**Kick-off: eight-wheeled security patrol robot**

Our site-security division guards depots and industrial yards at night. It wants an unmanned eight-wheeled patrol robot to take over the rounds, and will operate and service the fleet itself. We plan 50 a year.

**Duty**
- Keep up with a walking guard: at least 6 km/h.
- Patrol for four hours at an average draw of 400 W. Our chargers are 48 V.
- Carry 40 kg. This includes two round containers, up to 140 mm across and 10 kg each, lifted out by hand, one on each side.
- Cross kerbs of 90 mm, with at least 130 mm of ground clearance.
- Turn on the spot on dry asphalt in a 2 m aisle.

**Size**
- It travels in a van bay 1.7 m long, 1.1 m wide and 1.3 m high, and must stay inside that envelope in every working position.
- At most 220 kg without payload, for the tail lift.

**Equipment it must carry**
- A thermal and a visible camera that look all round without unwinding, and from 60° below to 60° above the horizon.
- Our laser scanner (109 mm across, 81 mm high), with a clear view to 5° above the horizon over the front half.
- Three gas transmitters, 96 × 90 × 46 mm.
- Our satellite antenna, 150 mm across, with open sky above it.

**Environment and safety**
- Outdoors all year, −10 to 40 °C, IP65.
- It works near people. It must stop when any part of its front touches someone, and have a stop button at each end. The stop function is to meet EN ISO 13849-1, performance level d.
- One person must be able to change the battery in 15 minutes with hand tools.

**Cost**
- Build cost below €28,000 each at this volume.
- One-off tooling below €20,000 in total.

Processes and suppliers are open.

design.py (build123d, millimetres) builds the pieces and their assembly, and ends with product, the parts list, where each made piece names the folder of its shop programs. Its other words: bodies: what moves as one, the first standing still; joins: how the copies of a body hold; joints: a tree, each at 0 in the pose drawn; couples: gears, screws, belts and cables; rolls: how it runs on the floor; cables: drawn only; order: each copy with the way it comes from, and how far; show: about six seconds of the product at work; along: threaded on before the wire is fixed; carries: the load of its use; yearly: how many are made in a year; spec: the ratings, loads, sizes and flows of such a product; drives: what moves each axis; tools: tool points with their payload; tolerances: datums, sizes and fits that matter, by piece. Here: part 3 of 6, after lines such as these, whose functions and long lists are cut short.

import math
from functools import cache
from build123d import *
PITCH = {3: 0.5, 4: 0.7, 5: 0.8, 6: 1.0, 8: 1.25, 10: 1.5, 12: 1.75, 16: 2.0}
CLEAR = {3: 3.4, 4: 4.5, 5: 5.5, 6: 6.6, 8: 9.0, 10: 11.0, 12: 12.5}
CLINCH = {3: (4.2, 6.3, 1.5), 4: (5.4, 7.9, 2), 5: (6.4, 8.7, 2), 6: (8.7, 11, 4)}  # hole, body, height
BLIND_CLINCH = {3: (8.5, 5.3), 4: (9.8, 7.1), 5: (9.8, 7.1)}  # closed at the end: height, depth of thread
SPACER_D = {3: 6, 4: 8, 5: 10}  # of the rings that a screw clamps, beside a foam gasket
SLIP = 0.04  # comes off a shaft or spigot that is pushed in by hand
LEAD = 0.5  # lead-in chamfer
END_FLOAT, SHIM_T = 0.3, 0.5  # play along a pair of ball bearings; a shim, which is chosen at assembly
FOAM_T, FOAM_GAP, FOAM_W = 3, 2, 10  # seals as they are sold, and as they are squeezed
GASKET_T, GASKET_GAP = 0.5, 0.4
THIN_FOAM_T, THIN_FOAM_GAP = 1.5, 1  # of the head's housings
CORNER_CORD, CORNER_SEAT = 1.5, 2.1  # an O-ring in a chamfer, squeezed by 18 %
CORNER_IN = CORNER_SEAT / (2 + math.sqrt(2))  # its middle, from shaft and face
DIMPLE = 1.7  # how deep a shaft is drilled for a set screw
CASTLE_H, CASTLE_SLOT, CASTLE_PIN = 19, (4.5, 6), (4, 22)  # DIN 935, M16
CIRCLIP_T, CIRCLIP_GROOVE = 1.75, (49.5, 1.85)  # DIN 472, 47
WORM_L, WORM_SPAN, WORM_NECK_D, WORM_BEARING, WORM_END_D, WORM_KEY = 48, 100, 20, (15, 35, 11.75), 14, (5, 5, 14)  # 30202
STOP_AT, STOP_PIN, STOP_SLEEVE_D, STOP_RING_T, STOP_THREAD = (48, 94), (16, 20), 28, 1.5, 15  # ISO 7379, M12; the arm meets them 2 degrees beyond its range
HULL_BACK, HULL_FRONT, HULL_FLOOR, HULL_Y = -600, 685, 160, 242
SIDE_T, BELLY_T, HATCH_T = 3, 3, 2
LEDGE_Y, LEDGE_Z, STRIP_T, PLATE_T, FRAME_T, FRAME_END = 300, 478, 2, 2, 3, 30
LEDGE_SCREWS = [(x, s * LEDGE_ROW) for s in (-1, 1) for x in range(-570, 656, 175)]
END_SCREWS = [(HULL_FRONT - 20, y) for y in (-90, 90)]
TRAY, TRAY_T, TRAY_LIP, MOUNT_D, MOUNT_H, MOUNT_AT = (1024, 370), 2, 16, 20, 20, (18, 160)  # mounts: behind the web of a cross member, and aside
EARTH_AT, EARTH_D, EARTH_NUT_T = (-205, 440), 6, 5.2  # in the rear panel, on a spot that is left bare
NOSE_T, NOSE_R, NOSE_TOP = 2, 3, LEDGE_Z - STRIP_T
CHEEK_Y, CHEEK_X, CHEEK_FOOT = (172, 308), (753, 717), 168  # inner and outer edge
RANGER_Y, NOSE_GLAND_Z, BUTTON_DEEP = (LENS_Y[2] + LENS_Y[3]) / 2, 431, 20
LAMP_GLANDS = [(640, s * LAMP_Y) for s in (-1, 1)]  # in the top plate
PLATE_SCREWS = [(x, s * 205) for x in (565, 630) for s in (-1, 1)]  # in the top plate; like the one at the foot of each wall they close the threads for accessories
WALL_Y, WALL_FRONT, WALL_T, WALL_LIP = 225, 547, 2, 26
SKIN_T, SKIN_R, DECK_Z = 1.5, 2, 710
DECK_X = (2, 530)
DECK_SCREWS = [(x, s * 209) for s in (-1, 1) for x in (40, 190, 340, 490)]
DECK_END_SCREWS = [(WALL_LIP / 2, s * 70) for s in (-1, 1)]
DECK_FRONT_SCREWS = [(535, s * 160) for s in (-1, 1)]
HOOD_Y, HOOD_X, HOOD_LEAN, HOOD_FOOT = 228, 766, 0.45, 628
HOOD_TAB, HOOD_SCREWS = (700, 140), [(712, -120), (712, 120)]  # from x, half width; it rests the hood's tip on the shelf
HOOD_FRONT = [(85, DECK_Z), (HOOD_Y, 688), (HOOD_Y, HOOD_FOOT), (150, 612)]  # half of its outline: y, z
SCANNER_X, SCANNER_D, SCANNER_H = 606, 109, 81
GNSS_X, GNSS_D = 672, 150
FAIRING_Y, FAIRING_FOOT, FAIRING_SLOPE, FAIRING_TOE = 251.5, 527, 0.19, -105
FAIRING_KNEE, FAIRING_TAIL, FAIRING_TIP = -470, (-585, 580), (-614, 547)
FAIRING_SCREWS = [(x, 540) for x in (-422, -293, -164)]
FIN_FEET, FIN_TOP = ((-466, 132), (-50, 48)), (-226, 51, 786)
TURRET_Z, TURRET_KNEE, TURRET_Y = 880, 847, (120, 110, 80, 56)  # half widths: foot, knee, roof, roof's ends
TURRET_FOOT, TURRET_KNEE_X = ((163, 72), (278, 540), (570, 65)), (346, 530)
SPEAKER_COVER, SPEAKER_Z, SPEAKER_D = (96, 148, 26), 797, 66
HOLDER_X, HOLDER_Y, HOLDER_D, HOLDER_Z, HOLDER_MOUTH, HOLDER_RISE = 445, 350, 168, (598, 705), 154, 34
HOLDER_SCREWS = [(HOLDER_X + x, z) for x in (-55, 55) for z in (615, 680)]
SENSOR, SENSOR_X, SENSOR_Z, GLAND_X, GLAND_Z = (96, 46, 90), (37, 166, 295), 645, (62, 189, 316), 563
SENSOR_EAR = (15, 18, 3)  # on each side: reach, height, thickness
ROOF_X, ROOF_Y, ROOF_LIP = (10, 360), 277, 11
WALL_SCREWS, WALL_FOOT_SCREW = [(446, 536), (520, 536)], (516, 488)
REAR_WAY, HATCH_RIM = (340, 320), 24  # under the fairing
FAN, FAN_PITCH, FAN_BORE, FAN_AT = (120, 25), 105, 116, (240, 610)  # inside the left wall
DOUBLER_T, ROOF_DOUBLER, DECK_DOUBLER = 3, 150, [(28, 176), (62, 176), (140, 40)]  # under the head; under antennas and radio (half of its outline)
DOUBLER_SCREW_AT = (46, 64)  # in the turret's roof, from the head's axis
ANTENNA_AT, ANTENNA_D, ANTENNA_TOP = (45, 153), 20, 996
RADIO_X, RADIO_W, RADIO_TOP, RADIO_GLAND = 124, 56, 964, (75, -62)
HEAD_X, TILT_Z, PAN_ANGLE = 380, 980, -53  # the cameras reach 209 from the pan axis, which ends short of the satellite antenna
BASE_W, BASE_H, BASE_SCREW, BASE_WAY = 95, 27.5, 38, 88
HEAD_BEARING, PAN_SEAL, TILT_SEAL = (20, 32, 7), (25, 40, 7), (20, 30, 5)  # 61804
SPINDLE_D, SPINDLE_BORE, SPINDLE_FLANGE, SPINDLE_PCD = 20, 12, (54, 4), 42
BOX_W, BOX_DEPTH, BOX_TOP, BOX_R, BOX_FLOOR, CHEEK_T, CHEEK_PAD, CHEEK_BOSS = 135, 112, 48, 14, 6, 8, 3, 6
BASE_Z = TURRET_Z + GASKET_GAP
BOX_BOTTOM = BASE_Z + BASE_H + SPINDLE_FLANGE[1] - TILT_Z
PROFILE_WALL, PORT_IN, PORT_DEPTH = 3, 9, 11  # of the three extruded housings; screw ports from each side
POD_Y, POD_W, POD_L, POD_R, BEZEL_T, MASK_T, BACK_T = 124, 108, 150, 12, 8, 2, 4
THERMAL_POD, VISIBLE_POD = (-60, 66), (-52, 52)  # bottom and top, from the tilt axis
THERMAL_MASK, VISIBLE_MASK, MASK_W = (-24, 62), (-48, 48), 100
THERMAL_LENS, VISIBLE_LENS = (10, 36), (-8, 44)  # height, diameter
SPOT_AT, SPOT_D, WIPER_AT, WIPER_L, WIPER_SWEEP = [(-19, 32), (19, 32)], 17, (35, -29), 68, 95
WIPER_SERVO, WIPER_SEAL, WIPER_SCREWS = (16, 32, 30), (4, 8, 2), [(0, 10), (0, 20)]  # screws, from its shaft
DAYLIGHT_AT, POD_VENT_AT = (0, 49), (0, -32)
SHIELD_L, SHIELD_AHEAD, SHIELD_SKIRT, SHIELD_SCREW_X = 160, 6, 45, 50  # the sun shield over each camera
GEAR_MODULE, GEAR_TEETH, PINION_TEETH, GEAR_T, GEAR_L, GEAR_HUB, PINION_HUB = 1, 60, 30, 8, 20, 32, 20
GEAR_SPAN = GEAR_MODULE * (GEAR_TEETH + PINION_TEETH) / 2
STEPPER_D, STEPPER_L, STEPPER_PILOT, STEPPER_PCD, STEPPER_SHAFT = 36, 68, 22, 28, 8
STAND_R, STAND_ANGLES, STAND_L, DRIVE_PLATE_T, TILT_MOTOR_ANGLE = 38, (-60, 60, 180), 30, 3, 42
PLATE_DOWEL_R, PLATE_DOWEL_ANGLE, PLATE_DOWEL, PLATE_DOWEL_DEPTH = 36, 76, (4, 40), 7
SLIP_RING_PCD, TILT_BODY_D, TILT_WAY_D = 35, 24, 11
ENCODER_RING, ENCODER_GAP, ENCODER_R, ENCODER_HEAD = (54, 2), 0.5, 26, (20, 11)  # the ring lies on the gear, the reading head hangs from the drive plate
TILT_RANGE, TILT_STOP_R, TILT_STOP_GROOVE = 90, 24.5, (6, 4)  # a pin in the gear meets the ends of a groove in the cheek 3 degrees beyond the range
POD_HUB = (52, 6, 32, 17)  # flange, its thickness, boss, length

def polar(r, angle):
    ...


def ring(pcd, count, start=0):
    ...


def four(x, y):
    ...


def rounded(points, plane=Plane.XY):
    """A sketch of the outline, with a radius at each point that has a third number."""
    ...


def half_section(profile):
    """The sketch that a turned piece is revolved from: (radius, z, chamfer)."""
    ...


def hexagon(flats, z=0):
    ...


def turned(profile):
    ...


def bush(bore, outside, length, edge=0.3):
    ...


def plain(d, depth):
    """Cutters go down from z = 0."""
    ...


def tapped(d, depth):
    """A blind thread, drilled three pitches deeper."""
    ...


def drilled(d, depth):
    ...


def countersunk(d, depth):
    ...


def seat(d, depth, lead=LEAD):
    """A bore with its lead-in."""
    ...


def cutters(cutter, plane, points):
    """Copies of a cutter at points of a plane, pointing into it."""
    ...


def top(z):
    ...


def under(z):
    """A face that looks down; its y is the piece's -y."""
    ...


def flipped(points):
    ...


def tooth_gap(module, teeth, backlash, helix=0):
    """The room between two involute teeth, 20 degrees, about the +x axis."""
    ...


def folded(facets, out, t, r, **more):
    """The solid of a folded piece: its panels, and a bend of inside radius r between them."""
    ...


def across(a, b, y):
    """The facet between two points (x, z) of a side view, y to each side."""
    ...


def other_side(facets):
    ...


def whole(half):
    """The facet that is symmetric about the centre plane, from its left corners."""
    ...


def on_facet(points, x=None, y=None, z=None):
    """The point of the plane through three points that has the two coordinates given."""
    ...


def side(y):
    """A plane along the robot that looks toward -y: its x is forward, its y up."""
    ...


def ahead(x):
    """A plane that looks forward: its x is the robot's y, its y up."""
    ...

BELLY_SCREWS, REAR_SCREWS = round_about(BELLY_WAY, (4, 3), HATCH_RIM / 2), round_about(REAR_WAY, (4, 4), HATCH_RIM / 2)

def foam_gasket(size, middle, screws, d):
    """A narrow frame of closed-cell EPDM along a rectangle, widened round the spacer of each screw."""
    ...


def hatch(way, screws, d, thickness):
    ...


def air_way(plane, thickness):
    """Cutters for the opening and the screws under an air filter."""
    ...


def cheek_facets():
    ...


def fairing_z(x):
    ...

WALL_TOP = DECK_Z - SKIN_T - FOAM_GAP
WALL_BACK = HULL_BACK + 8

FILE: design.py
WALL_STEP, WALL_KNEE, WALL_TAIL = (-14, 686), (FAIRING_KNEE, 609), (WALL_BACK, FAIRING_TAIL[1] - 14)  # under the fairing, with room for the hatch
REAR_PLANE = Plane(((WALL_STEP[0] + WALL_KNEE[0]) / 2, 0, (WALL_STEP[1] + WALL_KNEE[1]) / 2), x_dir=(WALL_STEP[0] - WALL_KNEE[0], 0, WALL_STEP[1] - WALL_KNEE[1]),
                   z_dir=(WALL_KNEE[1] - WALL_STEP[1], 0, WALL_STEP[0] - WALL_KNEE[0]))
HOOD_GLANDS = [(y, 665) for y in (-15, 15)]  # in the front wall
GNSS_GLAND = (557.5, 40)  # in the hood's top, under the turret, so that the antenna's lead stays with the deck
HOOD_CORNERS = [(HOOD_X - HOOD_LEAN * (DECK_Z - z), y, z) for y, z in HOOD_FRONT]
SHELF_Z, SHELF_WAY_D = HOOD_FOOT + 1, 20


def make_top_plate():
    brow = cheek_facets()[1][3][0] - 3
    with BuildPart() as plate:
        extrude(rounded([(HULL_BACK, -LEDGE_Y, 10), (HULL_FRONT, -LEDGE_Y, 3), (brow, -CHEEK_Y[0]), (brow, CHEEK_Y[0]), (HULL_FRONT, LEDGE_Y, 3), (HULL_BACK, LEDGE_Y, 10)]), PLATE_T)
        with BuildSketch():
            with Locations(((WALL_BACK + WALL_FRONT) / 2, 0)):
                RectangleRounded(WALL_FRONT - WALL_BACK - 30, 2 * WALL_Y - 24, 15)
            with Locations(*[(brow, s * (CHEEK_Y[0] + NOSE_T / 2)) for s in (-1, 1)]):  # slots for the cheeks' inner walls
                Rectangle(2 * (brow - HULL_FRONT), NOSE_T + 1)
        extrude(amount=PLATE_T, mode=Mode.SUBTRACT)
        add(cutters(plain(CLEAR[5], PLATE_T), top(PLATE_T), LEDGE_SCREWS + END_SCREWS) + cutters(plain(12.4, PLATE_T), top(PLATE_T), LAMP_GLANDS), mode=Mode.SUBTRACT)
        add(cutters(plain(CLINCH[4][0], PLATE_T), top(PLATE_T), PLATE_SCREWS), mode=Mode.SUBTRACT)
    return plate.part


def wall_fold(s):
    y, lip = s * WALL_Y, s * (WALL_Y - WALL_LIP)
    face = [(WALL_BACK, NOSE_TOP), (WALL_FRONT, NOSE_TOP), (WALL_FRONT, WALL_TOP), (0, WALL_TOP), WALL_STEP, WALL_KNEE, WALL_TAIL]
    top_lip = [(WALL_FRONT, y, WALL_TOP), (0, y, WALL_TOP), (WALL_LIP, lip, WALL_TOP), (WALL_FRONT - WALL_LIP, lip, WALL_TOP)]
    return dict(facets=[[(x, y, z) for x, z in face], top_lip], out=(0, s, 0), t=WALL_T, r=2)


LEFT_WALL_FOLD, RIGHT_WALL_FOLD = wall_fold(1), wall_fold(-1)
SENSOR_HOLES = [(s * (SENSOR[0] + SENSOR_EAR[0]) / 2, 0) for s in (-1, 1)]
SENSOR_SCREWS = [(x + u, SENSOR_Z) for x in SENSOR_X for u, _ in SENSOR_HOLES]
GLANDS = [(x, GLAND_Z) for x in GLAND_X]


def wall(s):
    with BuildPart() as panel:
        add(folded(**wall_fold(s)))
        face = side(min(s * WALL_Y, s * (WALL_Y - WALL_T)))
        add(cutters(plain(CLINCH[4][0], WALL_T), face, [*FAIRING_SCREWS, WALL_FOOT_SCREW]) + cutters(plain(CLEAR[4], WALL_T), face, HOLDER_SCREWS + WALL_SCREWS), mode=Mode.SUBTRACT)
        add(cutters(plain(CLINCH[4][0], WALL_T), top(WALL_TOP), [p for p in DECK_SCREWS if p[1] * s > 0]), mode=Mode.SUBTRACT)
        if s < 0:
            add(cutters(plain(CLINCH[4][0], WALL_T), face, SENSOR_SCREWS) + cutters(plain(16.4, WALL_T), face, GLANDS), mode=Mode.SUBTRACT)
        else:
            add(air_way(face.shift_origin(face.from_local_coords(FAN_AT)), WALL_T), mode=Mode.SUBTRACT)
    return panel.part


def make_left_wall():
    return wall(1)


def make_right_wall():
    return wall(-1)


def end_lip(x, way):
    """Mitred to the side walls' lips; together they carry the deck's gasket."""
    return whole([(x, BETWEEN_Y, WALL_TOP), (x + way * WALL_LIP, WALL_Y - WALL_LIP - 0.3, WALL_TOP)])


BETWEEN_Y = WALL_Y - WALL_T - 0.1
FRONT_WALL_FOLD = dict(facets=[across((WALL_FRONT, NOSE_TOP), (WALL_FRONT, WALL_TOP), BETWEEN_Y), end_lip(WALL_FRONT, -1)], out=(1, 0, 0), t=WALL_T, r=2)
REAR_WALL_FOLD = dict(facets=[across(WALL_KNEE, WALL_STEP, BETWEEN_Y), across(WALL_STEP, (0, WALL_TOP), BETWEEN_Y), end_lip(0, 1), across(WALL_TAIL, WALL_KNEE, BETWEEN_Y),
                              across((WALL_BACK, NOSE_TOP), WALL_TAIL, BETWEEN_Y)], out=(0, 0, 1), t=SKIN_T, r=2)
SHELF_X = (WALL_FRONT, HOOD_CORNERS[2][0] - 3)
SHELF_FOLD = dict(facets=[across(*[(x, SHELF_Z) for x in SHELF_X], BETWEEN_Y),
                          *[[(SHELF_X[0], y, SHELF_Z), (SHELF_X[1], y, SHELF_Z), (SHELF_X[1], y, SHELF_Z + 15), (SHELF_X[0], y, SHELF_Z + 60)] for y in (-BETWEEN_Y, BETWEEN_Y)]],
                  out=(0, 0, -1), t=WALL_T, r=2)
SCANNER_SCREWS = [(SCANNER_X + x, y) for x, y in ring(70, 3, 0)]


def make_front_wall():
    with BuildPart() as panel:
        add(folded(**FRONT_WALL_FOLD))
        add(cutters(plain(12.4, WALL_T), ahead(WALL_FRONT), HOOD_GLANDS) + cutters(plain(CLINCH[4][0], WALL_T), top(WALL_TOP), DECK_FRONT_SCREWS), mode=Mode.SUBTRACT)
    return panel.part


def make_rear_wall():
    """Closes the hull under the fairing."""
    with BuildPart() as panel:
        add(folded(**REAR_WALL_FOLD))
        add(cutters(plain(CLINCH[4][0], SKIN_T), top(WALL_TOP), DECK_END_SCREWS) + cutters(plain(CLINCH[4][0], SKIN_T), REAR_PLANE, REAR_SCREWS), mode=Mode.SUBTRACT)
        with BuildSketch(REAR_PLANE):
            RectangleRounded(*REAR_WAY, 10)
        extrude(amount=-SKIN_T, mode=Mode.SUBTRACT)
    return panel.part


def make_rear_hatch():
    return hatch(REAR_WAY, REAR_SCREWS, 4, SKIN_T)


def make_rear_hatch_gasket():
    return foam_gasket([side + HATCH_RIM for side in REAR_WAY], (0, 0), REAR_SCREWS, 4)


def make_scanner_shelf():
    """The hood's floor; the laser scanner hangs from it."""
    with BuildPart() as shelf:
        add(folded(**SHELF_FOLD))
        face = top(SHELF_Z + WALL_T)
        add(cutters(plain(CLEAR[4], WALL_T), face, SCANNER_SCREWS + HOOD_SCREWS) + cutters(plain(SHELF_WAY_D, WALL_T), face, [(SCANNER_X, 0)]), mode=Mode.SUBTRACT)
    return shelf.part


ANTENNAS = [(ANTENNA_AT[0], s * ANTENNA_AT[1]) for s in (-1, 1)]
RADIO_SCREWS = [(RADIO_X, s * 18) for s in (-1, 1)]
ALL_DECK_SCREWS = DECK_SCREWS + DECK_END_SCREWS + DECK_FRONT_SCREWS


def make_deck():
    with BuildPart() as deck:
        with BuildSketch():
            with Locations((sum(DECK_X) / 2, 0)):
                Rectangle(DECK_X[1] - DECK_X[0], 2 * HOOD_Y)
            with Locations((395, 0)):  # way into the turret
                RectangleRounded(240, 170, 25, mode=Mode.SUBTRACT)
        extrude(amount=SKIN_T)
        add(cutters(plain(CLEAR[4], SKIN_T), top(SKIN_T), DECK_SCREWS + DECK_END_SCREWS + RADIO_SCREWS), mode=Mode.SUBTRACT)
        add(cutters(plain(16.4, SKIN_T), top(SKIN_T), ANTENNAS) + cutters(plain(12.4, SKIN_T), top(SKIN_T), [RADIO_GLAND]), mode=Mode.SUBTRACT)
    return deck.part


def make_deck_doubler():
    with BuildPart() as plate:
        extrude(rounded([(x, y, 8) for x, y in DECK_DOUBLER + flipped(DECK_DOUBLER[::-1])]), DOUBLER_T, dir=(0, 0, 1))
        face = top(DOUBLER_T)
        add(cutters(plain(16.4, DOUBLER_T), face, ANTENNAS) + cutters(plain(CLEAR[4], DOUBLER_T), face, RADIO_SCREWS) + cutters(plain(28, DOUBLER_T), face, [RADIO_GLAND]), mode=Mode.SUBTRACT)
    return plate.part


def make_deck_gasket():
    return foam_gasket((WALL_FRONT - WALL_LIP, 2 * DECK_SCREWS[-1][1]), (WALL_FRONT / 2, 0), ALL_DECK_SCREWS, 4)


def hood_facets():
    nose, tip, heel, _ = HOOD_CORNERS
    root, foot = (DECK_X[1], HOOD_Y, DECK_Z), (DECK_X[1], HOOD_Y, HOOD_FOOT)
    slope, flank = [root, tip, nose], [root, foot, heel, tip]
    return [whole([root, nose]), whole(HOOD_CORNERS), slope, *other_side([slope]), flank, *other_side([flank])]


HOOD_FOLD = dict(facets=hood_facets(), out=(0, 0, 1), t=SKIN_T, r=SKIN_R, relief=2)


def make_hood():
    with BuildPart() as hood:
        add(folded(**HOOD_FOLD))
        add(cutters(plain(16.4, SKIN_T), top(DECK_Z), [(GNSS_X, 0)]) + cutters(plain(12.4, SKIN_T), top(DECK_Z), [GNSS_GLAND]), mode=Mode.SUBTRACT)
        add(cutters(plain(CLEAR[4], SKIN_T), top(DECK_Z), DECK_FRONT_SCREWS), mode=Mode.SUBTRACT)
    return hood.part


def make_hood_tab():
    back, half = HOOD_TAB
    front = HOOD_X - HOOD_LEAN * (DECK_Z - SHELF_Z - WALL_T) - SKIN_T * math.hypot(1, HOOD_LEAN)  # the hood's inner face
    with BuildPart() as tab:
        extrude(rounded([(back, -half, 5), (front, -half), (front, half), (back, half, 5)]), WALL_T, dir=(0, 0, 1))
        add(cutters(plain(CLINCH[4][0], WALL_T), top(WALL_T), HOOD_SCREWS), mode=Mode.SUBTRACT)
    return tab.part


def fairing_facets():
    spine = [(0, DECK_Z), (FAIRING_KNEE, fairing_z(FAIRING_KNEE)), FAIRING_TAIL, FAIRING_TIP, (HULL_BACK - 2, FAIRING_FOOT)]
    skirt = [(x, FAIRING_Y, z) for x, z in spine + [(FAIRING_TOE, FAIRING_FOOT)]]
    return [across(*spine[:2], FAIRING_Y), skirt, *other_side([skirt]), *[across(a, b, FAIRING_Y) for a, b in zip(spine[1:], spine[2:])]]


FAIRING_FOLD = dict(facets=[fairing_facets()[k] for k in (0, 3, 4, 5, 1, 2)], out=(0, 0, 1), t=SKIN_T, r=SKIN_R)
FAIRING_PLANE = Plane((0, 0, DECK_Z), x_dir=(1, 0, FAIRING_SLOPE), z_dir=(-FAIRING_SLOPE, 0, 1))


def make_fairing():
    with BuildPart() as fairing:
        add(folded(**FAIRING_FOLD))
        for y in (-FAIRING_Y, FAIRING_Y - SKIN_T):
            add(cutters(plain(CLEAR[4], SKIN_T), side(y), FAIRING_SCREWS), mode=Mode.SUBTRACT)
        add(cutters(plain(8, SKIN_T), FAIRING_PLANE, [(FIN_TOP[0], 0)]), mode=Mode.SUBTRACT)  # vents the fin
    return fairing.part


def fin_facets():
    back, front = [(x, y, fairing_z(x)) for x, y in FIN_FEET]
    return [whole([FIN_TOP, front]), whole([FIN_TOP, back]), [back, front, FIN_TOP], *other_side([[back, front, FIN_TOP]])]


FIN_FOLD = dict(facets=fin_facets(), out=(0, 0, 1), t=SKIN_T, r=SKIN_R, stands=FAIRING_PLANE)


def make_fin():
    with BuildPart() as fin:
        add(folded(**FIN_FOLD))
    return fin.part

def turret_facets():
    """The left side's four facets, and the roof with its front and back."""
    (back_x, back_y), side_x, (front_x, front_y) = TURRET_FOOT
    feet = [(back_x, back_y, DECK_Z), *[(x, TURRET_Y[0], DECK_Z) for x in side_x], (front_x, front_y, DECK_Z)]
    knees = [(x, TURRET_Y[1], TURRET_KNEE) for x in TURRET_KNEE_X]
    rear = [on_facet([feet[0], feet[1], knees[0]], y=y, z=TURRET_Z) for y in TURRET_Y[2:]]
    fore = [on_facet([feet[2], feet[3], knees[1]], y=y, z=TURRET_Z) for y in TURRET_Y[2:]]
    left = [[feet[1], feet[2], knees[1], knees[0]], [*knees, fore[0], rear[0]], [feet[0], feet[1], knees[0], *rear], [feet[3], feet[2], knees[1], *fore]]
    return left, [whole([rear[1], rear[0], fore[0], fore[1]]), whole([feet[3], fore[1]]), whole([feet[0], rear[1]])]


TURRET_LEFT, TURRET_ROOF = turret_facets()
TURRET_SHEET = dict(t=SKIN_T, r=SKIN_R, stands=top(DECK_Z))
TURRET_LEFT_FOLD = dict(facets=TURRET_LEFT, out=(0, 1, 0), beside=TURRET_ROOF, **TURRET_SHEET)
TURRET_RIGHT_FOLD = dict(facets=other_side(TURRET_LEFT), out=(0, -1, 0), beside=TURRET_ROOF, **TURRET_SHEET)
TURRET_ROOF_FOLD = dict(facets=TURRET_ROOF, out=(0, 0, 1), beside=[f for left in TURRET_LEFT[1:] for f in (left, *other_side([left]))], **TURRET_SHEET)
SPEAKER_PLANE = Plane(on_facet(TURRET_ROOF[1], y=0, z=SPEAKER_Z), x_dir=(0, 1, 0), z_dir=(TURRET_Z - DECK_Z, 0, TURRET_FOOT[2][0] - TURRET_ROOF[1][1][0]))
BASE_SCREWS, DOUBLER_SCREWS = four(BASE_SCREW, BASE_SCREW), four(*DOUBLER_SCREW_AT)
SPEAKER_SCREWS = [(0, -40), (0, 40)]
SPEAKER_WAY_D = 52


def make_turret_left():
    with BuildPart() as panel:
        add(folded(**TURRET_LEFT_FOLD))
    return panel.part


def make_turret_right():
    with BuildPart() as panel:
        add(mirror(make_turret_left(), Plane.XZ, mode=Mode.PRIVATE))
    return panel.part


def make_turret_roof():
    with BuildPart() as roof:
        add(folded(**TURRET_ROOF_FOLD))
        face = Plane((HEAD_X, 0, TURRET_Z))
        add(cutters(plain(BASE_WAY, SKIN_T), face, [(0, 0)]) + cutters(plain(CLEAR[6], SKIN_T), face, BASE_SCREWS) + cutters(plain(CLEAR[4], SKIN_T), face, DOUBLER_SCREWS), mode=Mode.SUBTRACT)
        add(cutters(plain(8, SKIN_T), SPEAKER_PLANE, SPEAKER_SCREWS) + cutters(plain(SPEAKER_WAY_D, SKIN_T), SPEAKER_PLANE, [(0, 0)]), mode=Mode.SUBTRACT)
    return roof.part


def make_roof_doubler():
    with BuildPart() as plate:
        with BuildSketch():
            RectangleRounded(ROOF_DOUBLER, ROOF_DOUBLER, 10)
        extrude(amount=DOUBLER_T)
        add(cutters(plain(BASE_WAY, DOUBLER_T), top(DOUBLER_T), [(0, 0)]) + cutters(plain(CLEAR[6], DOUBLER_T), top(DOUBLER_T), BASE_SCREWS), mode=Mode.SUBTRACT)
        add(cutters(plain(GEAR_MODULE * (PINION_TEETH + 6), DOUBLER_T), top(DOUBLER_T), [(-GEAR_SPAN, 0)]), mode=Mode.SUBTRACT)  # room for the pan pinion
        add(cutters(plain(CLINCH[4][0], DOUBLER_T), top(DOUBLER_T), DOUBLER_SCREWS), mode=Mode.SUBTRACT)
    return plate.part


COVER_WALL = 3
BRACKET_W, BRACKET_H, BRACKET_LEG = SPEAKER_COVER[0] - 2 * COVER_WALL - 0.6, SPEAKER_COVER[1] - 14, 20
COVER_SCREWS = [(-50, 12), (22, 12)]  # up the cover, out from the turret
BRACKET_FOLD = dict(facets=[[(x, y, 0) for x, y in ((-BRACKET_W / 2, -BRACKET_H / 2), (BRACKET_W / 2, -BRACKET_H / 2), (BRACKET_W / 2, BRACKET_H / 2), (-BRACKET_W / 2, BRACKET_H / 2))],
                            *[[(x, -BRACKET_H / 2, 0), (x, BRACKET_H / 2, 0), (x, BRACKET_H / 2 - 22, BRACKET_LEG), (x, -BRACKET_H / 2, BRACKET_LEG)] for x in (-BRACKET_W / 2, BRACKET_W / 2)]], out=(0, 0, -1), t=2, r=2)


def flank(x):
    """A plane that looks along +x: its x is the piece's y, its y the piece's z."""
    return Plane((x, 0, 0), x_dir=(0, 1, 0), z_dir=(1, 0, 0))


def make_speaker_bracket():
    with BuildPart() as bracket:
        add(folded(**BRACKET_FOLD))
        add(cutters(plain(SPEAKER_WAY_D, 2), top(2), [(0, 0)]) + cutters(plain(CLINCH[3][0], 2), top(2), SPEAKER_SCREWS), mode=Mode.SUBTRACT)
        for x in (BRACKET_W / 2, 2 - BRACKET_W / 2):
            add(cutters(plain(CLINCH[3][0], 2), flank(x), COVER_SCREWS), mode=Mode.SUBTRACT)
    return bracket.part


def speaker_flange():
    with BuildSketch() as outline:
        Circle(SPEAKER_D / 2)
        SlotCenterToCenter(2 * SPEAKER_SCREWS[1][1], 14, rotation=90)
    return outline.sketch


def make_speaker_gasket():
    with BuildPart() as gasket:
        extrude(speaker_flange(), FOAM_T)
        add(cutters(plain(SPEAKER_WAY_D, FOAM_T), top(FOAM_T), [(0, 0)]) + cutters(plain(SPACER_D[3] + 0.4, FOAM_T), top(FOAM_T), SPEAKER_SCREWS), mode=Mode.SUBTRACT)
    return gasket.part


def make_speaker_cover():
    w, h, deep = SPEAKER_COVER
    section = lambda less: [(less - h / 2, -1), (h / 2 - less, -1), (h / 2 - less, deep - 16 - less / 2, 6 - less), (h / 2 - 20 - less / 2, deep - less, 14 - less), (less - h / 2, deep - less, 6 - less)]
    with BuildPart() as cover:
        extrude(rounded(section(0), flank(0)), w / 2, both=True)
        fillet(cover.edges().group_by(Axis.X)[0] + cover.edges().group_by(Axis.X)[-1], 0.9)
        extrude(rounded(section(COVER_WALL), flank(0)), w / 2 - COVER_WALL, both=True, mode=Mode.SUBTRACT)
        split(bisect_by=top(0.2), keep=Keep.TOP)
        add(cutters(plain(CLEAR[3], w), flank(w / 2), COVER_SCREWS), mode=Mode.SUBTRACT)
        with Locations(*[(x, -h / 2, 13) for x in range(-36, 37, 12)]):  # sound leaves downward
            Box(6, 4 * COVER_WALL, 14, mode=Mode.SUBTRACT)
    return cover.part


HOLDER_REACH, HOLDER_H = HOLDER_Y - WALL_Y, HOLDER_Z[1] - HOLDER_Z[0] - SKIN_T
HOLDER_NUTS = [(x - HOLDER_X, z - HOLDER_Z[0]) for x, z in HOLDER_SCREWS]


def holder_outline(less=0.0, start=0):
    """y = 0 lies on the wall, and the holder reaches toward -y."""
    with BuildSketch() as outline:
        with Locations((0, -HOLDER_REACH)):
            Circle(HOLDER_D / 2 - less)
            Rectangle(HOLDER_D - 2 * less, HOLDER_REACH - start, align=(Align.CENTER, Align.MIN))
    return outline.sketch


def make_holder_band():
    """Its lower edge rises outward."""
    tip = -HOLDER_REACH - HOLDER_D / 2
    with BuildPart() as band:
        extrude(holder_outline(), HOLDER_H)
        extrude(holder_outline(SKIN_T), HOLDER_H, mode=Mode.SUBTRACT)
        extrude(rounded([(0, 0), (2 * tip, 0), (2 * tip, 2 * HOLDER_RISE)], flank(0)), HOLDER_D, both=True, mode=Mode.SUBTRACT)
    return band.part


def holder_plate(outline, hole):
    with BuildPart() as plate:
        extrude(outline, SKIN_T)
        add(cutters(plain(hole, SKIN_T), top(SKIN_T), [(0, -HOLDER_REACH)]), mode=Mode.SUBTRACT)
    return plate.part


def make_holder_top():
    return holder_plate(holder_outline(), HOLDER_MOUTH)


def make_holder_floor():
    return holder_plate(holder_outline(SKIN_T + 0.1, WALL_T), 10)  # with a drain


def make_holder_back():
    with BuildPart() as back:
        Box(HOLDER_D - 2 * SKIN_T - 0.2, HOLDER_H, WALL_T, align=(Align.CENTER, Align.MIN, Align.MIN))
        add(cutters(plain(CLINCH[4][0], WALL_T), top(WALL_T), HOLDER_NUTS), mode=Mode.SUBTRACT)
    return back.part


ROOF_Z = DECK_Z + SKIN_T
SENSOR_ROOF_FOLD = dict(facets=[[(ROOF_X[0], -ROOF_Y, ROOF_Z), (ROOF_X[1], -ROOF_Y, ROOF_Z), (ROOF_X[1], 28 - WALL_Y, ROOF_Z), (ROOF_X[0], 28 - WALL_Y, ROOF_Z)],
                                [(ROOF_X[0], -ROOF_Y, ROOF_Z), (ROOF_X[1], -ROOF_Y, ROOF_Z), (ROOF_X[1], -ROOF_Y, ROOF_Z - ROOF_LIP), (ROOF_X[0], -ROOF_Y, ROOF_Z - ROOF_LIP)]], out=(0, 0, 1), t=SKIN_T, r=SKIN_R)
ROOF_SCREWS = [(x, y) for x, y in DECK_SCREWS if y < 0 and x < ROOF_X[1]]


def make_sensor_roof():
    with BuildPart() as roof:
        add(folded(**SENSOR_ROOF_FOLD))
        add(cutters(plain(CLEAR[4], SKIN_T), top(ROOF_Z), ROOF_SCREWS), mode=Mode.SUBTRACT)
    return roof.part


# ================================================================ Head
CHEEK_SPAN = BOX_W - 2 * CHEEK_T
BOX_L = CHEEK_SPAN - 2 * THIN_FOAM_GAP
BEARING_STAND = CHEEK_BOSS - CHEEK_PAD  # each bearing's face stands this far above the foot of the standoffs
PAN_GEAR_Z = BASE_Z - BEARING_STAND
TILT_GEAR_Y = CHEEK_SPAN / 2 - CHEEK_BOSS
STANDS = [polar(STAND_R, a) for a in STAND_ANGLES]
STEPPER_SCREWS = ring(STEPPER_PCD, 4, 45)
SPINDLE_SCREWS, POD_HUB_SCREWS = ring(SPINDLE_PCD, 4, 45), ring(POD_HUB[0] - 10, 3, 60)
PAN_MOTOR_ANGLE, TILT_DRIVE_ANGLE = 180, 270 - TILT_MOTOR_ANGLE  # on the base; on the cheek
ENCODER_SCREWS = [(s * 6.5, ENCODER_R) for s in (-1, 1)]
SET_SCREW_Z, POD_SET_Z = GEAR_L - 5.5, (POD_HUB[1] + POD_HUB[3]) / 2  # along the hub of a gear, and of a camera


def plate_dowels(angle=0):
    """They locate a drive plate, and with it the mesh and the slip ring, on the piece that holds the bearing."""
    return [polar(PLATE_DOWEL_R, angle + s * PLATE_DOWEL_ANGLE) for s in (-1, 1)]


def dimple_face(angle, z):
    """Where a set screw meets a shaft of the head."""
    return Plane((*polar(SPINDLE_D / 2, angle), z), x_dir=(0, 0, 1), z_dir=(*polar(1, angle), 0))


def base_outline():
    with BuildSketch() as outline:
        RectangleRounded(BASE_W, BASE_W, 5)
    return outline.sketch


def make_base_gasket():
    with BuildPart() as gasket:
        extrude(base_outline(), GASKET_T)
        add(cutters(plain(BASE_WAY, GASKET_T), top(GASKET_T), [(0, 0)]) + cutters(plain(CLEAR[6], GASKET_T), top(GASKET_T), BASE_SCREWS), mode=Mode.SUBTRACT)
    return gasket.part


def make_head_base():
    with BuildPart() as base:
        extrude(base_outline(), BASE_H)
        with BuildSketch():
            Circle(21)
        extrude(amount=-BEARING_STAND)
        bore, wide = HEAD_BEARING[1:]
        add(cutters(seat(PAN_SEAL[1], PAN_SEAL[2]), top(BASE_H), [(0, 0)]) + cutters(seat(bore, wide + 1), top(BASE_H - PAN_SEAL[2]), [(0, 0)]), mode=Mode.SUBTRACT)
        add(cutters(seat(bore, wide), under(-BEARING_STAND), [(0, 0)]) + cutters(plain(bore - 4, BASE_H), top(BASE_H), [(0, 0)]), mode=Mode.SUBTRACT)
        add(cutters(tapped(6, 14), under(0), BASE_SCREWS) + cutters(tapped(4, 8), under(0), [polar(STAND_R, PAN_MOTOR_ANGLE + a) for a in STAND_ANGLES]), mode=Mode.SUBTRACT)
        add(cutters(drilled(PLATE_DOWEL[0], PLATE_DOWEL_DEPTH + 1), under(0), plate_dowels(PAN_MOTOR_ANGLE)), mode=Mode.SUBTRACT)
    return base.part


SPINDLE_END = PAN_GEAR_Z - GEAR_L - 1 - (TILT_Z + BOX_BOTTOM)
SPINDLE_PROFILE = [(SPINDLE_BORE / 2, SPINDLE_END, LEAD), ((SPINDLE_D - SLIP / 2) / 2, SPINDLE_END, LEAD), ((SPINDLE_D - SLIP / 2) / 2, -SPINDLE_FLANGE[1] - PAN_SEAL[2] - 1),
                   (PAN_SEAL[0] / 2, -SPINDLE_FLANGE[1] - PAN_SEAL[2] - 1, LEAD), (PAN_SEAL[0] / 2, 0.5 - SPINDLE_FLANGE[1]), (SPINDLE_FLANGE[0] / 2, 0.5 - SPINDLE_FLANGE[1], 0.3),
                   (SPINDLE_FLANGE[0] / 2, 0, 0.3), ((SPINDLE_D - SLIP) / 2, 0), ((SPINDLE_D - SLIP) / 2, 4, LEAD), (SPINDLE_BORE / 2, 4, LEAD)]

SPINDLE_DIMPLE = dimple_face(PAN_MOTOR_ANGLE, SPINDLE_END + 1 + GEAR_L - SET_SCREW_Z)


def make_pan_spindle():
    with BuildPart() as spindle:
        revolve(half_section(SPINDLE_PROFILE), Axis.Z)
        add(cutters(countersunk(4, SPINDLE_FLANGE[1]), under(0.5 - SPINDLE_FLANGE[1]), SPINDLE_SCREWS) + [SPINDLE_DIMPLE.location * drilled(4.1, DIMPLE)], mode=Mode.SUBTRACT)
    return spindle.part


TILT_HALF = POD_Y - POD_W / 2 + PROFILE_WALL + POD_HUB[3]
TILT_PROFILE = [(SPINDLE_BORE / 2, -TILT_HALF, LEAD), ((SPINDLE_D - SLIP / 2) / 2, -TILT_HALF, 1), ((SPINDLE_D - SLIP / 2) / 2, -TILT_GEAR_Y), (TILT_BODY_D / 2, -TILT_GEAR_Y, 0.2),
                (TILT_BODY_D / 2, TILT_GEAR_Y - GEAR_L, 0.2), ((SPINDLE_D - SLIP / 2) / 2, TILT_GEAR_Y - GEAR_L), ((SPINDLE_D - SLIP / 2) / 2, TILT_HALF, 1), (SPINDLE_BORE / 2, TILT_HALF, LEAD)]

TILT_DIMPLES = [(4.1, dimple_face(TILT_DRIVE_ANGLE, TILT_GEAR_Y - SET_SCREW_Z))] + [(5.1, dimple_face(180, s * (TILT_HALF - POD_HUB[3] + POD_SET_Z))) for s in (-1, 1)]


def make_tilt_shaft():
    """Hollow, with a way in for the cameras' leads."""
    with BuildPart() as shaft:
        revolve(half_section(TILT_PROFILE), Axis.Z)
        add(cutters(plain(TILT_WAY_D, TILT_BODY_D / 2), flank(TILT_BODY_D / 2), [(0, 0)]), mode=Mode.SUBTRACT)
        add([face.location * drilled(d, DIMPLE) for d, face in TILT_DIMPLES], mode=Mode.SUBTRACT)
    return shaft.part


def gear_profile(teeth, bore, hub, shimmed):
    tip = GEAR_MODULE * (teeth + 2) / 2
    face = [(bore / 2, SHIM_T, 0.3), (12, SHIM_T), (12, 1)] if shimmed else [(bore / 2, 1, 0.3)]
    return [*face, (tip, 1, 0.3), (tip, 1 + GEAR_T, 0.3), (hub / 2, 1 + GEAR_T), (hub / 2, GEAR_L, LEAD), (bore / 2, GEAR_L, 0.3)]


GEAR_PROFILE, PINION_PROFILE = gear_profile(GEAR_TEETH, SPINDLE_D, GEAR_HUB, True), gear_profile(PINION_TEETH, STEPPER_SHAFT, PINION_HUB, False)
GEAR_BACKLASH = 0.04


def spur_gear(profile, teeth, hub, bore):
    with BuildPart() as gear:
        revolve(half_section(profile), Axis.Z)
        gap = tooth_gap(GEAR_MODULE, teeth, GEAR_BACKLASH)
        with BuildSketch(top(1)):
            with PolarLocations(0, teeth):
                add(gap)
        extrude(amount=GEAR_T, mode=Mode.SUBTRACT)
        add(cutters(plain(4, hub / 2), flank(hub / 2), [(0, SET_SCREW_Z)]), mode=Mode.SUBTRACT)  # M4 set screw
    return gear.part


def make_head_gear():
    with BuildPart() as gear:
        add(spur_gear(GEAR_PROFILE, GEAR_TEETH, GEAR_HUB, SPINDLE_D))
        add(cutters(plain(5, GEAR_T), top(1 + GEAR_T), [(-TILT_STOP_R, 0)]), mode=Mode.SUBTRACT)  # for the tilt's stop pin
    return gear.part


def make_head_pinion():
    return spur_gear(PINION_PROFILE, PINION_TEETH, PINION_HUB, STEPPER_SHAFT)


def make_drive_plate():
    """Carries a stepper on +x; on the pan axis also the slip ring."""
    with BuildPart() as plate:
        corners = [(-STAND_R - 6, -7, 5), (8, -STAND_R - 3, 12), (26, -STAND_R - 1, 6), (GEAR_SPAN + 19, -12, 10)]
        extrude(rounded(corners + [(x, -y, r) for x, y, r in corners[::-1]]), DRIVE_PLATE_T, dir=(0, 0, 1))
        face = top(DRIVE_PLATE_T)
        add(cutters(plain(TILT_BODY_D + 2, DRIVE_PLATE_T), face, [(0, 0)]) + cutters(plain(STEPPER_PILOT, DRIVE_PLATE_T), face, [(GEAR_SPAN, 0)]), mode=Mode.SUBTRACT)
        add(cutters(plain(CLEAR[3], DRIVE_PLATE_T), face, [(GEAR_SPAN + x, y) for x, y in STEPPER_SCREWS]) + cutters(plain(CLEAR[4], DRIVE_PLATE_T), face, STANDS), mode=Mode.SUBTRACT)
        add(cutters(plain(3, DRIVE_PLATE_T), face, ring(SLIP_RING_PCD, 3, 60)) + cutters(plain(PLATE_DOWEL[0], DRIVE_PLATE_T), face, plate_dowels()), mode=Mode.SUBTRACT)
        add(cutters(plain(CLEAR[3], DRIVE_PLATE_T), face, [*ENCODER_SCREWS, (0, ENCODER_R)]), mode=Mode.SUBTRACT)  # the encoder's screws, and its lead
    return plate.part


def housing_section(width, bottom, high, radius, floor=PROFILE_WALL):
    """Outline and hole of an extruded housing, with a screw port in each corner: (x, y, radius)."""
    w, port, wall = width / 2, PORT_IN + 5, PROFILE_WALL
    outline = [(-w, bottom, radius), (w, bottom, radius), (w, high, radius), (-w, high, radius)]
    right = [(w - port, bottom + floor, 2), (w - port, bottom + port, 4), (w - wall, bottom + port, 2), (w - wall, high - port, 2), (w - port, high - port, 4), (w - port, high - wall, 2)]
    return outline, right + [(-x, y, r) for x, y, r in right[::-1]]


def ports(width, bottom, high):
    return [(s * (width / 2 - PORT_IN), y) for s in (-1, 1) for y in (bottom + PORT_IN, high - PORT_IN)]


BOX_SECTION, BOX_PORTS = housing_section(BOX_DEPTH, BOX_BOTTOM, BOX_TOP, BOX_R, BOX_FLOOR), ports(BOX_DEPTH, BOX_BOTTOM, BOX_TOP)
POD_TUBE = POD_L - BEZEL_T - BACK_T - 2 * THIN_FOAM_GAP
POD_AXIS = POD_L / 2 - BACK_T - THIN_FOAM_GAP  # the tilt axis, from the back of the tube


def housing_tube(section, length, screws):
    with BuildPart() as tube:
        extrude(rounded(section[0]), length, dir=(0, 0, 1))
        extrude(rounded(section[1]), length, dir=(0, 0, 1), mode=Mode.SUBTRACT)
        add(cutters(tapped(3, PORT_DEPTH), top(length), screws) + cutters(tapped(3, PORT_DEPTH), under(0), flipped(screws)), mode=Mode.SUBTRACT)
    return tube.part


def housing_gasket(section, screws):
    """Self-adhesive closed-cell EPDM, squeezed by a third, down to a spacer at each screw."""
    with BuildPart() as gasket:
        extrude(rounded(section[0]), THIN_FOAM_T, dir=(0, 0, 1))
        extrude(rounded(section[1]), THIN_FOAM_T, dir=(0, 0, 1), mode=Mode.SUBTRACT)
        add(cutters(plain(SPACER_D[3] + 0.2, THIN_FOAM_T), top(THIN_FOAM_T), screws), mode=Mode.SUBTRACT)
    return gasket.part


def make_box_gasket():
    return housing_gasket(BOX_SECTION, BOX_PORTS)


def make_head_box():
    """Extruded along the tilt axis; its y is up."""
    floor = Plane((0, BOX_BOTTOM, BOX_L / 2), x_dir=(1, 0, 0), z_dir=(0, -1, 0))
    with BuildPart() as box:
        add(housing_tube(BOX_SECTION, BOX_L, BOX_PORTS))
        add(cutters(seat(SPINDLE_D, BOX_FLOOR, CORNER_SEAT), floor, [(0, 0)]) + cutters(plain(4, BOX_FLOOR), floor, SPINDLE_SCREWS), mode=Mode.SUBTRACT)
    return box.part


def cheek_pad():
    w, low, high, cut = BOX_DEPTH / 2 - PROFILE_WALL - 0.2, BOX_BOTTOM + BOX_FLOOR + 0.2, BOX_TOP - PROFILE_WALL - 0.2, 22
    pad = [(w - cut, low, 4), (w, low + cut, 4), (w, high - cut, 4), (w - cut, high, 4)]
    return rounded(pad + [(-x, y, r) for x, y, r in pad[::-1]])


def tilt_stop_groove():
    half = TILT_RANGE + 2
    with BuildSketch() as groove:
        with BuildLine(mode=Mode.PRIVATE):
            arc = CenterArc((0, 0), TILT_STOP_R, TILT_DRIVE_ANGLE - 180 - half, 2 * half)
        SlotArc(arc, TILT_STOP_GROOVE[0])
    return groove.sketch


def make_head_cheek():
    """z = 0 lies on the gasket at the box's end."""
    with BuildPart() as cheek:
        extrude(rounded(BOX_SECTION[0]), CHEEK_T, dir=(0, 0, 1))
        fillet(cheek.edges().group_by(Axis.Z)[-1], 2)
        extrude(cheek_pad(), CHEEK_PAD, dir=(0, 0, -1))
        with BuildSketch():
            Circle(21)
        extrude(amount=-CHEEK_BOSS)
        add(cutters(seat(*HEAD_BEARING[1:]), under(-CHEEK_BOSS), [(0, 0)]) + cutters(seat(*TILT_SEAL[1:]), top(CHEEK_T), [(0, 0)]) + cutters(plain(27, CHEEK_T), top(CHEEK_T), [(0, 0)]), mode=Mode.SUBTRACT)
        add(cutters(plain(CLEAR[3], CHEEK_T), top(CHEEK_T), BOX_PORTS), mode=Mode.SUBTRACT)
        add(cutters(tapped(4, 5.7), under(-CHEEK_PAD), flipped([polar(STAND_R, TILT_DRIVE_ANGLE + a) for a in STAND_ANGLES])), mode=Mode.SUBTRACT)
        add(cutters(drilled(PLATE_DOWEL[0], PLATE_DOWEL_DEPTH + 1), under(-CHEEK_PAD), flipped(plate_dowels(TILT_DRIVE_ANGLE))), mode=Mode.SUBTRACT)
        extrude(Pos(0, 0, -CHEEK_PAD) * tilt_stop_groove(), TILT_STOP_GROOVE[1], dir=(0, 0, 1), mode=Mode.SUBTRACT)
    return cheek.part


def pod_section(size):
    return housing_section(POD_W, *size, POD_R)


def pod_side(s):
    """The wall of a camera housing that faces the box; its x is rearward."""
    return Plane((s * POD_W / 2, 0, POD_AXIS), x_dir=(0, 0, -1), z_dir=(s, 0, 0))


def pod_roof(size):
    """Under the middle of the sun shield; its x is forward."""
    return Plane((0, size[1], POD_AXIS + SHIELD_AHEAD), x_dir=(0, 0, 1), z_dir=(0, 1, 0))


SHIELD_SCREWS, SHIELD_OFF = [(s * SHIELD_SCREW_X, 0) for s in (-1, 1)], FOAM_GAP + SKIN_T
SHIELD_SECTION = [(POD_R / 2 - POD_W / 2, SHIELD_OFF), (POD_W / 2 + SHIELD_OFF, SHIELD_OFF), (POD_W / 2 + SHIELD_OFF, -SHIELD_SKIRT)]
SHIELD_FOLD = dict(facets=[[(-SHIELD_L / 2, *a), (SHIELD_L / 2, *a), (SHIELD_L / 2, *b), (-SHIELD_L / 2, *b)] for a, b in zip(SHIELD_SECTION, SHIELD_SECTION[1:])],
                   out=(0, 0, 1), t=SKIN_T, r=POD_R + FOAM_GAP)


def make_sun_shield():
    """Stands on two spacers over a camera's roof, z = 0, and reaches down its outer side."""
    with BuildPart() as shield:
        add(folded(**SHIELD_FOLD))
        add(cutters(plain(CLEAR[3], SKIN_T), top(SHIELD_OFF), SHIELD_SCREWS), mode=Mode.SUBTRACT)
    return shield.part


def pod(size, s):
    """Extruded along the line of sight; its y is up."""
    with BuildPart() as tube:
        add(housing_tube(pod_section(size), POD_TUBE, ports(POD_W, *size)))
        add(cutters(plain(SPINDLE_D + 0.5, PROFILE_WALL), pod_side(s), [(0, 0)]) + cutters(countersunk(4, PROFILE_WALL), pod_side(s), POD_HUB_SCREWS), mode=Mode.SUBTRACT)
        add(cutters(plain(3, PROFILE_WALL), pod_roof(size), SHIELD_SCREWS), mode=Mode.SUBTRACT)  # M3
    return tube.part


def make_thermal_housing():
    return pod(THERMAL_POD, 1)


def make_visible_housing():
    return pod(VISIBLE_POD, -1)


def make_thermal_gasket():
    return housing_gasket(pod_section(THERMAL_POD), ports(POD_W, *THERMAL_POD))


def make_visible_gasket():
    return housing_gasket(pod_section(VISIBLE_POD), ports(POD_W, *VISIBLE_POD))


def pod_back(size):
    with BuildPart() as back:
        extrude(rounded(pod_section(size)[0]), BACK_T, dir=(0, 0, 1))
        add(cutters(plain(CLEAR[3], BACK_T), top(BACK_T), ports(POD_W, *size)), mode=Mode.SUBTRACT)
    return back.part


def make_thermal_back():
    with BuildPart() as back:
        add(pod_back(THERMAL_POD))
        add(cutters(plain(12.4, BACK_T), top(BACK_T), [POD_VENT_AT]), mode=Mode.SUBTRACT)
    return back.part


def make_visible_back():
    return pod_back(VISIBLE_POD)


def mask_outline(span, more=0.0):
    w, (low, high) = MASK_W / 2 + more, span
    return rounded([(x, y, 7 + more) for x, y in ((-w, low - more), (w, low - more), (w, high + more), (-w, high + more))])


def camera_screws(lens):
    return [(0, lens[0] + s * (lens[1] / 2 + 5)) for s in (-1, 1)]


def bezel_screws(size, span):
    """Where each screw of a bezel lies, and the height of the face that its head is sunk in."""
    return [((x, y), BEZEL_T - MASK_T * (span[0] < y < span[1])) for x, y in ports(POD_W, *size)]


def bezel(size, span, lens):
    with BuildPart() as plate:
        extrude(rounded(pod_section(size)[0]), BEZEL_T, dir=(0, 0, 1))
        fillet(plate.edges().group_by(Axis.Z)[-1], 1.5)
        floor = top(BEZEL_T - MASK_T)
        extrude(floor * mask_outline(span, 0.2), MASK_T, dir=(0, 0, 1), mode=Mode.SUBTRACT)
        add(cutters(plain(lens[1] - 4, BEZEL_T), floor, [(0, lens[0])]) + cutters(countersunk(3, BEZEL_T), floor, camera_screws(lens)), mode=Mode.SUBTRACT)
        for at, z in bezel_screws(size, span):
            add(cutters(countersunk(3, BEZEL_T), top(z), [at]), mode=Mode.SUBTRACT)
    return plate.part


def make_thermal_bezel():
    with BuildPart() as plate:
        add(bezel(THERMAL_POD, THERMAL_MASK, THERMAL_LENS))
        add(cutters(plain(4, BEZEL_T), top(BEZEL_T), [DAYLIGHT_AT]), mode=Mode.SUBTRACT)
    return plate.part


SERVO_SCREWS = [(WIPER_AT[0] + x, WIPER_AT[1] + y) for x, y in WIPER_SCREWS]


def make_visible_bezel():
    floor = top(BEZEL_T - MASK_T)
    with BuildPart() as plate:
        add(bezel(VISIBLE_POD, VISIBLE_MASK, VISIBLE_LENS))
        add(cutters(plain(SPOT_D, BEZEL_T), top(BEZEL_T), SPOT_AT) + cutters(seat(WIPER_SEAL[1], BEZEL_T, 0.3), floor, [WIPER_AT]), mode=Mode.SUBTRACT)
        add(cutters(countersunk(3, BEZEL_T), floor, SERVO_SCREWS), mode=Mode.SUBTRACT)
    return plate.part


def mask(span, holes):
    with BuildPart() as plate:
        extrude(mask_outline(span), MASK_T, dir=(0, 0, 1))
        for at, d in holes:
            add(cutters(plain(d + 0.3, MASK_T), top(MASK_T), [at]), mode=Mode.SUBTRACT)
    return plate.part


def make_thermal_mask():
    return mask(THERMAL_MASK, [((0, THERMAL_LENS[0]), THERMAL_LENS[1]), (DAYLIGHT_AT, 7)])


def make_visible_mask():
    return mask(VISIBLE_MASK, [((0, VISIBLE_LENS[0]), VISIBLE_LENS[1]), *[(at, SPOT_D) for at in SPOT_AT], (WIPER_AT, 5)])


POD_HUB_PROFILE = [(SPINDLE_D / 2, 0, CORNER_SEAT), (POD_HUB[0] / 2, 0, 0.3), (POD_HUB[0] / 2, POD_HUB[1], 0.3), (POD_HUB[2] / 2, POD_HUB[1]), (POD_HUB[2] / 2, POD_HUB[3], LEAD), (SPINDLE_D / 2, POD_HUB[3], LEAD)]


def make_pod_hub():
    with BuildPart() as hub:
        revolve(half_section(POD_HUB_PROFILE), Axis.Z)
        add(cutters(plain(4, POD_HUB[1]), top(POD_HUB[1]), POD_HUB_SCREWS) + cutters(plain(5, POD_HUB[2] / 2), flank(POD_HUB[2] / 2), [(0, POD_SET_Z)]), mode=Mode.SUBTRACT)
    return hub.part


# ================================================================ Standard parts, by the sizes in their names
CAP_HEAD = {3: (5.5, 2.5), 4: (7, 3), 5: (8.5, 4), 6: (10, 5), 8: (13, 6)}  # diameter, key
BUTTON_HEAD = {3: (5.7, 1.65, 2), 4: (7.6, 2.2, 2.5), 5: (9.5, 2.75, 3), 6: (10.5, 3.3, 4), 8: (14, 4.4, 5)}  # diameter, height, key


@cache
def screw(name):
    kind, size = name.split(" M")
    d, length = map(int, size.split("x"))
    shank = [(0, -length), (d / 2, -length, 0.6 * PITCH[d])]
    if kind == "ISO4762":
        head, high, key = [(d / 2, 0), (CAP_HEAD[d][0] / 2, 0), (CAP_HEAD[d][0] / 2, d, d / 10)], d, CAP_HEAD[d][1]
    elif kind == "ISO7380":
        wide, high, key = BUTTON_HEAD[d]
        head = [(d / 2, 0), (wide / 2, 0), (wide / 2, 0.15 * high), (0.43 * wide, 0.5 * high), (0.3 * wide, high)]
    elif kind == "ISO10642":
        head, high, key = [(d / 2, -0.62 * d), (1.12 * d, 0)], 0, BUTTON_HEAD[d][2]
    else:  # ISO4026
        head, high, key = [(d / 2, 0)], 0, d / 2
    with BuildPart() as piece:
        revolve(half_section([*shank, *head, (0, high)]), Axis.Z)
        extrude(hexagon(key, high), -0.4 * d, mode=Mode.SUBTRACT)
    return piece.part


def pin(d, length, edge=None):
    edge = edge or min(d, length) / 10
    return turned([(0, 0), (d / 2, 0, edge), (d / 2, length, edge), (0, length)])


def washer(bore, outside, thick):
    return turned([p[:2] for p in bush(bore, outside, thick)])


def nut(d, flats, high, crown=()):
    edge = min(0.06 * flats, high / 5)
    with BuildPart() as piece:
        extrude(hexagon(flats), high)
        revolve(half_section([(0, 0), (0.49 * flats, 0), (0.6 * flats, edge), (0.6 * flats, high - edge), (0.49 * flats, high), (0, high)]), Axis.Z, mode=Mode.INTERSECT)
        add(plain(d, high).moved(Pos(0, 0, high)), mode=Mode.SUBTRACT)
        if crown:
            revolve(half_section(crown), Axis.Z)
    return piece.part


def make_wheel_nut():
    return nut(10, 16, 8, [(5, 8), (7.6, 8), *[(x, 12.4 + z) for x, z in (polar(7.6, a) for a in range(0, 90, 18))], (0, 20), (0, 15), (5, 12)])


def make_axle_nut():
    wide, deep = CASTLE_SLOT
    with BuildPart() as castle:
        add(nut(16, 24, CASTLE_H - deep, [(8, CASTLE_H - deep), (11, CASTLE_H - deep), (11, CASTLE_H, 1), (8, CASTLE_H)]))
        with BuildSketch(top(CASTLE_H)):
            with PolarLocations(0, 3):
                Rectangle(24, wide)
        extrude(amount=-deep, mode=Mode.SUBTRACT)
    return castle.part


def make_grease_nipple():
    with BuildPart() as nipple:
        revolve(half_section([(0, -5), (3, -5, LEAD), (3, 3), (2.3, 4), (2.3, 6), (3.25, 7.5), (2.3, 10), (0, 10)]), Axis.Z)
        extrude(hexagon(7), 3)
    return nipple.part


def make_wheel_stud():
    return turned([(0, 0), (5, 0, 0.8), (5, -26, 0.8), (0, -26)])


def clinch_nut(d):
    hole, body, high = CLINCH[d]
    return turned([(d / 2, -0.9), (hole / 2, -0.9), (hole / 2, 0), (body / 2, 0), (body / 2, high), (d / 2, high)])


def blind_nut(d):
    (hole, body, _), (high, thread) = CLINCH[d], BLIND_CLINCH[d]
    return turned([(d / 2, -1.4), (hole / 2, -1.4), (hole / 2, 0), (body / 2, 0), (body / 2, high, 1.5), (0, high), (0, thread - 1.4), (d / 2, thread - 1.4)])


def make_circlip():
    """Sprung into its groove."""
    r = CIRCLIP_GROOVE[0] / 2
    eyes = [polar(r - 3.6, 270 + a) for a in (-17, 17)]
    with BuildPart() as clip:
        with BuildSketch():
            Circle(r)
            with Locations((0, -0.9)):
                Circle(r - 3.5, mode=Mode.SUBTRACT)
            with Locations(*eyes):
                Circle(2.9)
                Circle(1.25, mode=Mode.SUBTRACT)
            Rectangle(7.3, 2 * r, align=(Align.CENTER, Align.MAX), mode=Mode.SUBTRACT)
        extrude(amount=CIRCLIP_T)
    return clip.part


def make_stop_pin():
    """Its shoulder stands on z = 0."""
    d, length = STOP_PIN
    with BuildPart() as piece:
        revolve(half_section([(0, -18.4), (6, -18.4, 1), (6, 0), (d / 2, 0), (d / 2, length), (12, length), (12, length + 11, 1), (0, length + 11)]), Axis.Z)
        extrude(hexagon(8, length + 11), -6, mode=Mode.SUBTRACT)
    return piece.part


def make_earth_stud():
    """z = 0 is the inside of the sheet; the head lies outside, and the ribs under it bite into the hole."""
    head, ribs = -BELLY_T - 1.3, EARTH_D / 2 + 0.02
    return turned([(0, head), (4.7, head), (4.7, -BELLY_T), (ribs, -BELLY_T), (ribs, 0), (EARTH_D / 2, 0), (EARTH_D / 2, 12, 0.6), (0, 12)])


def make_ring_terminal():
    with BuildPart() as terminal:
        with BuildSketch():
            Circle(6)
            Rectangle(15, 5, align=(Align.MIN, Align.CENTER))
            Circle(3.2, mode=Mode.SUBTRACT)
        extrude(amount=1)
        with Locations((13, 0, 2.8)):
            Cylinder(3.35, 13.5, rotation=(0, 90, 0), align=(Align.CENTER, Align.CENTER, Align.MIN))
    return terminal.part


def parallel_key(key):
    """z = 0 lies on the keyway's floor."""
    with BuildPart() as piece:
        with BuildSketch():
            SlotOverall(key[2], key[0])
        extrude(amount=key[1])
    return piece.part


def standoff(length, male):
    """Hexagon, M4, with a stud below z = 0."""
    with BuildPart() as piece:
        extrude(hexagon(7), length)
        revolve(half_section([(0, 0), (2, 0), (2, -male, 0.4), (0, -male)]), Axis.Z)
        add(cutters(plain(4, 9), top(length), [(0, 0)]), mode=Mode.SUBTRACT)
    return piece.part


def inner_ring(size):
    bore, outside, wide = size
    r = bore / 2 + 0.16 * (outside - bore)
    race = [(r, 0.3 * wide), (r - 0.6, 0.3 * wide), (r - 0.6, 0.7 * wide), (r, 0.7 * wide)]
    return turned([(bore / 2, 0, 0.3), (r, 0), *race, (r, wide), (bore / 2, wide, 0.3)])


def outer_ring(size):
    """With the balls and the seals, which lie back from the faces."""
    bore, outside, wide = size
    a, b = bore / 2 + 0.16 * (outside - bore) + 0.05, outside / 2 - 0.15 * (outside - bore)
    balls = [(a, 0.7 * wide - 0.02), (a - 0.6, 0.7 * wide - 0.02), (a - 0.6, 0.3 * wide + 0.02), (a, 0.3 * wide + 0.02)]
    return turned([(a, 0.4), (b, 0.4), (b, 0), (outside / 2, 0, 0.3), (outside / 2, wide, 0.3), (b, wide), (b, wide - 0.4), (a, wide - 0.4), *balls])


def make_worm_cone():
    return turned([(7.5, 0, 0.3), (12.5, 0), (12.5, 1.5), (15.7, 1.8), (13.8, 10.6), (10.5, 10.6), (10.5, 11), (7.5, 11, 0.3)])


def make_worm_cup():
    return turned([(15.75, 1.75), (17.5, 1.75, 0.3), (17.5, WORM_BEARING[2], 0.3), (13.6, WORM_BEARING[2])])


def lip_seal(size):
    """The air side lies on z = 0."""
    r, out, w = size[0] / 2, size[1] / 2, size[2]
    return turned([(r + 0.2 * w, 0), (out, 0, 0.4), (out, w, 0.4), (out - 1.3, w), (out - 1.3, 0.28 * w), (r + 0.32 * w, 0.28 * w), (r + 0.32 * w, 0.93 * w), (r + 0.2 * w, 0.93 * w), (r, 0.72 * w), (r + 0.18 * w, 0.3 * w)])


def o_ring(bore, cord):
    with BuildPart() as piece:
        Torus((bore + cord) / 2, cord / 2)
    return piece.part


def corner_ring(d):
    return o_ring(d + 2 * CORNER_IN - CORNER_CORD, CORNER_CORD)


def make_tray_mount():
    return turned([(0, -18), (3, -18, 0.6), (3, 0), (MOUNT_D / 2, 0), (MOUNT_D / 2, MOUNT_H, 1), (3, MOUNT_H), (3, MOUNT_H - 6.5), (0, MOUNT_H - 6.5)])


# ================================================================ Bought units, their outsides only
def panel_unit(thread, length, head):
    """Held in one hole by a nut: the head stands on z = 0, the threaded barrel points down."""
    return turned([(0, -length), (thread / 2, -length, 1), (thread / 2, 0), *head, (0, head[-1][1])])

def make_stop_button():
    return panel_unit(22, BUTTON_DEEP, [(14.5, 0), (14.5, 5, 1), (9, 5), (9, 11), (15, 11, 1), (15, 18), (12, 21), (6, 22.5)])


def make_isolator():
    with BuildPart() as switch:
        add(panel_unit(22, 45, [(24, 0), (24, 10, 2), (12, 10), (12, 16)]))
        with Locations((0, 0, 23)):
            Box(44, 9, 14)
    return switch.part


def make_reset_button():
    return panel_unit(22, BUTTON_DEEP, [(14.5, 0), (14.5, 8, 1), (11, 8), (11, 10, 1)])


def make_brake_release():
    with BuildPart() as switch:
        add(panel_unit(22, 28, [(14.5, 0), (14.5, 8, 1), (9, 8), (9, 12, 1)]))
        with Locations((0, 0, 20)):
            Box(3, 20, 18)  # its key
    return switch.part


def make_charge_socket():
    return panel_unit(22, 28, [(15, 0), (15, 4), (13.5, 4), (13.5, 18, 2)])


def make_vent():
    return panel_unit(12, 10, [(8.5, 0), (8.5, 6, 1.5)])
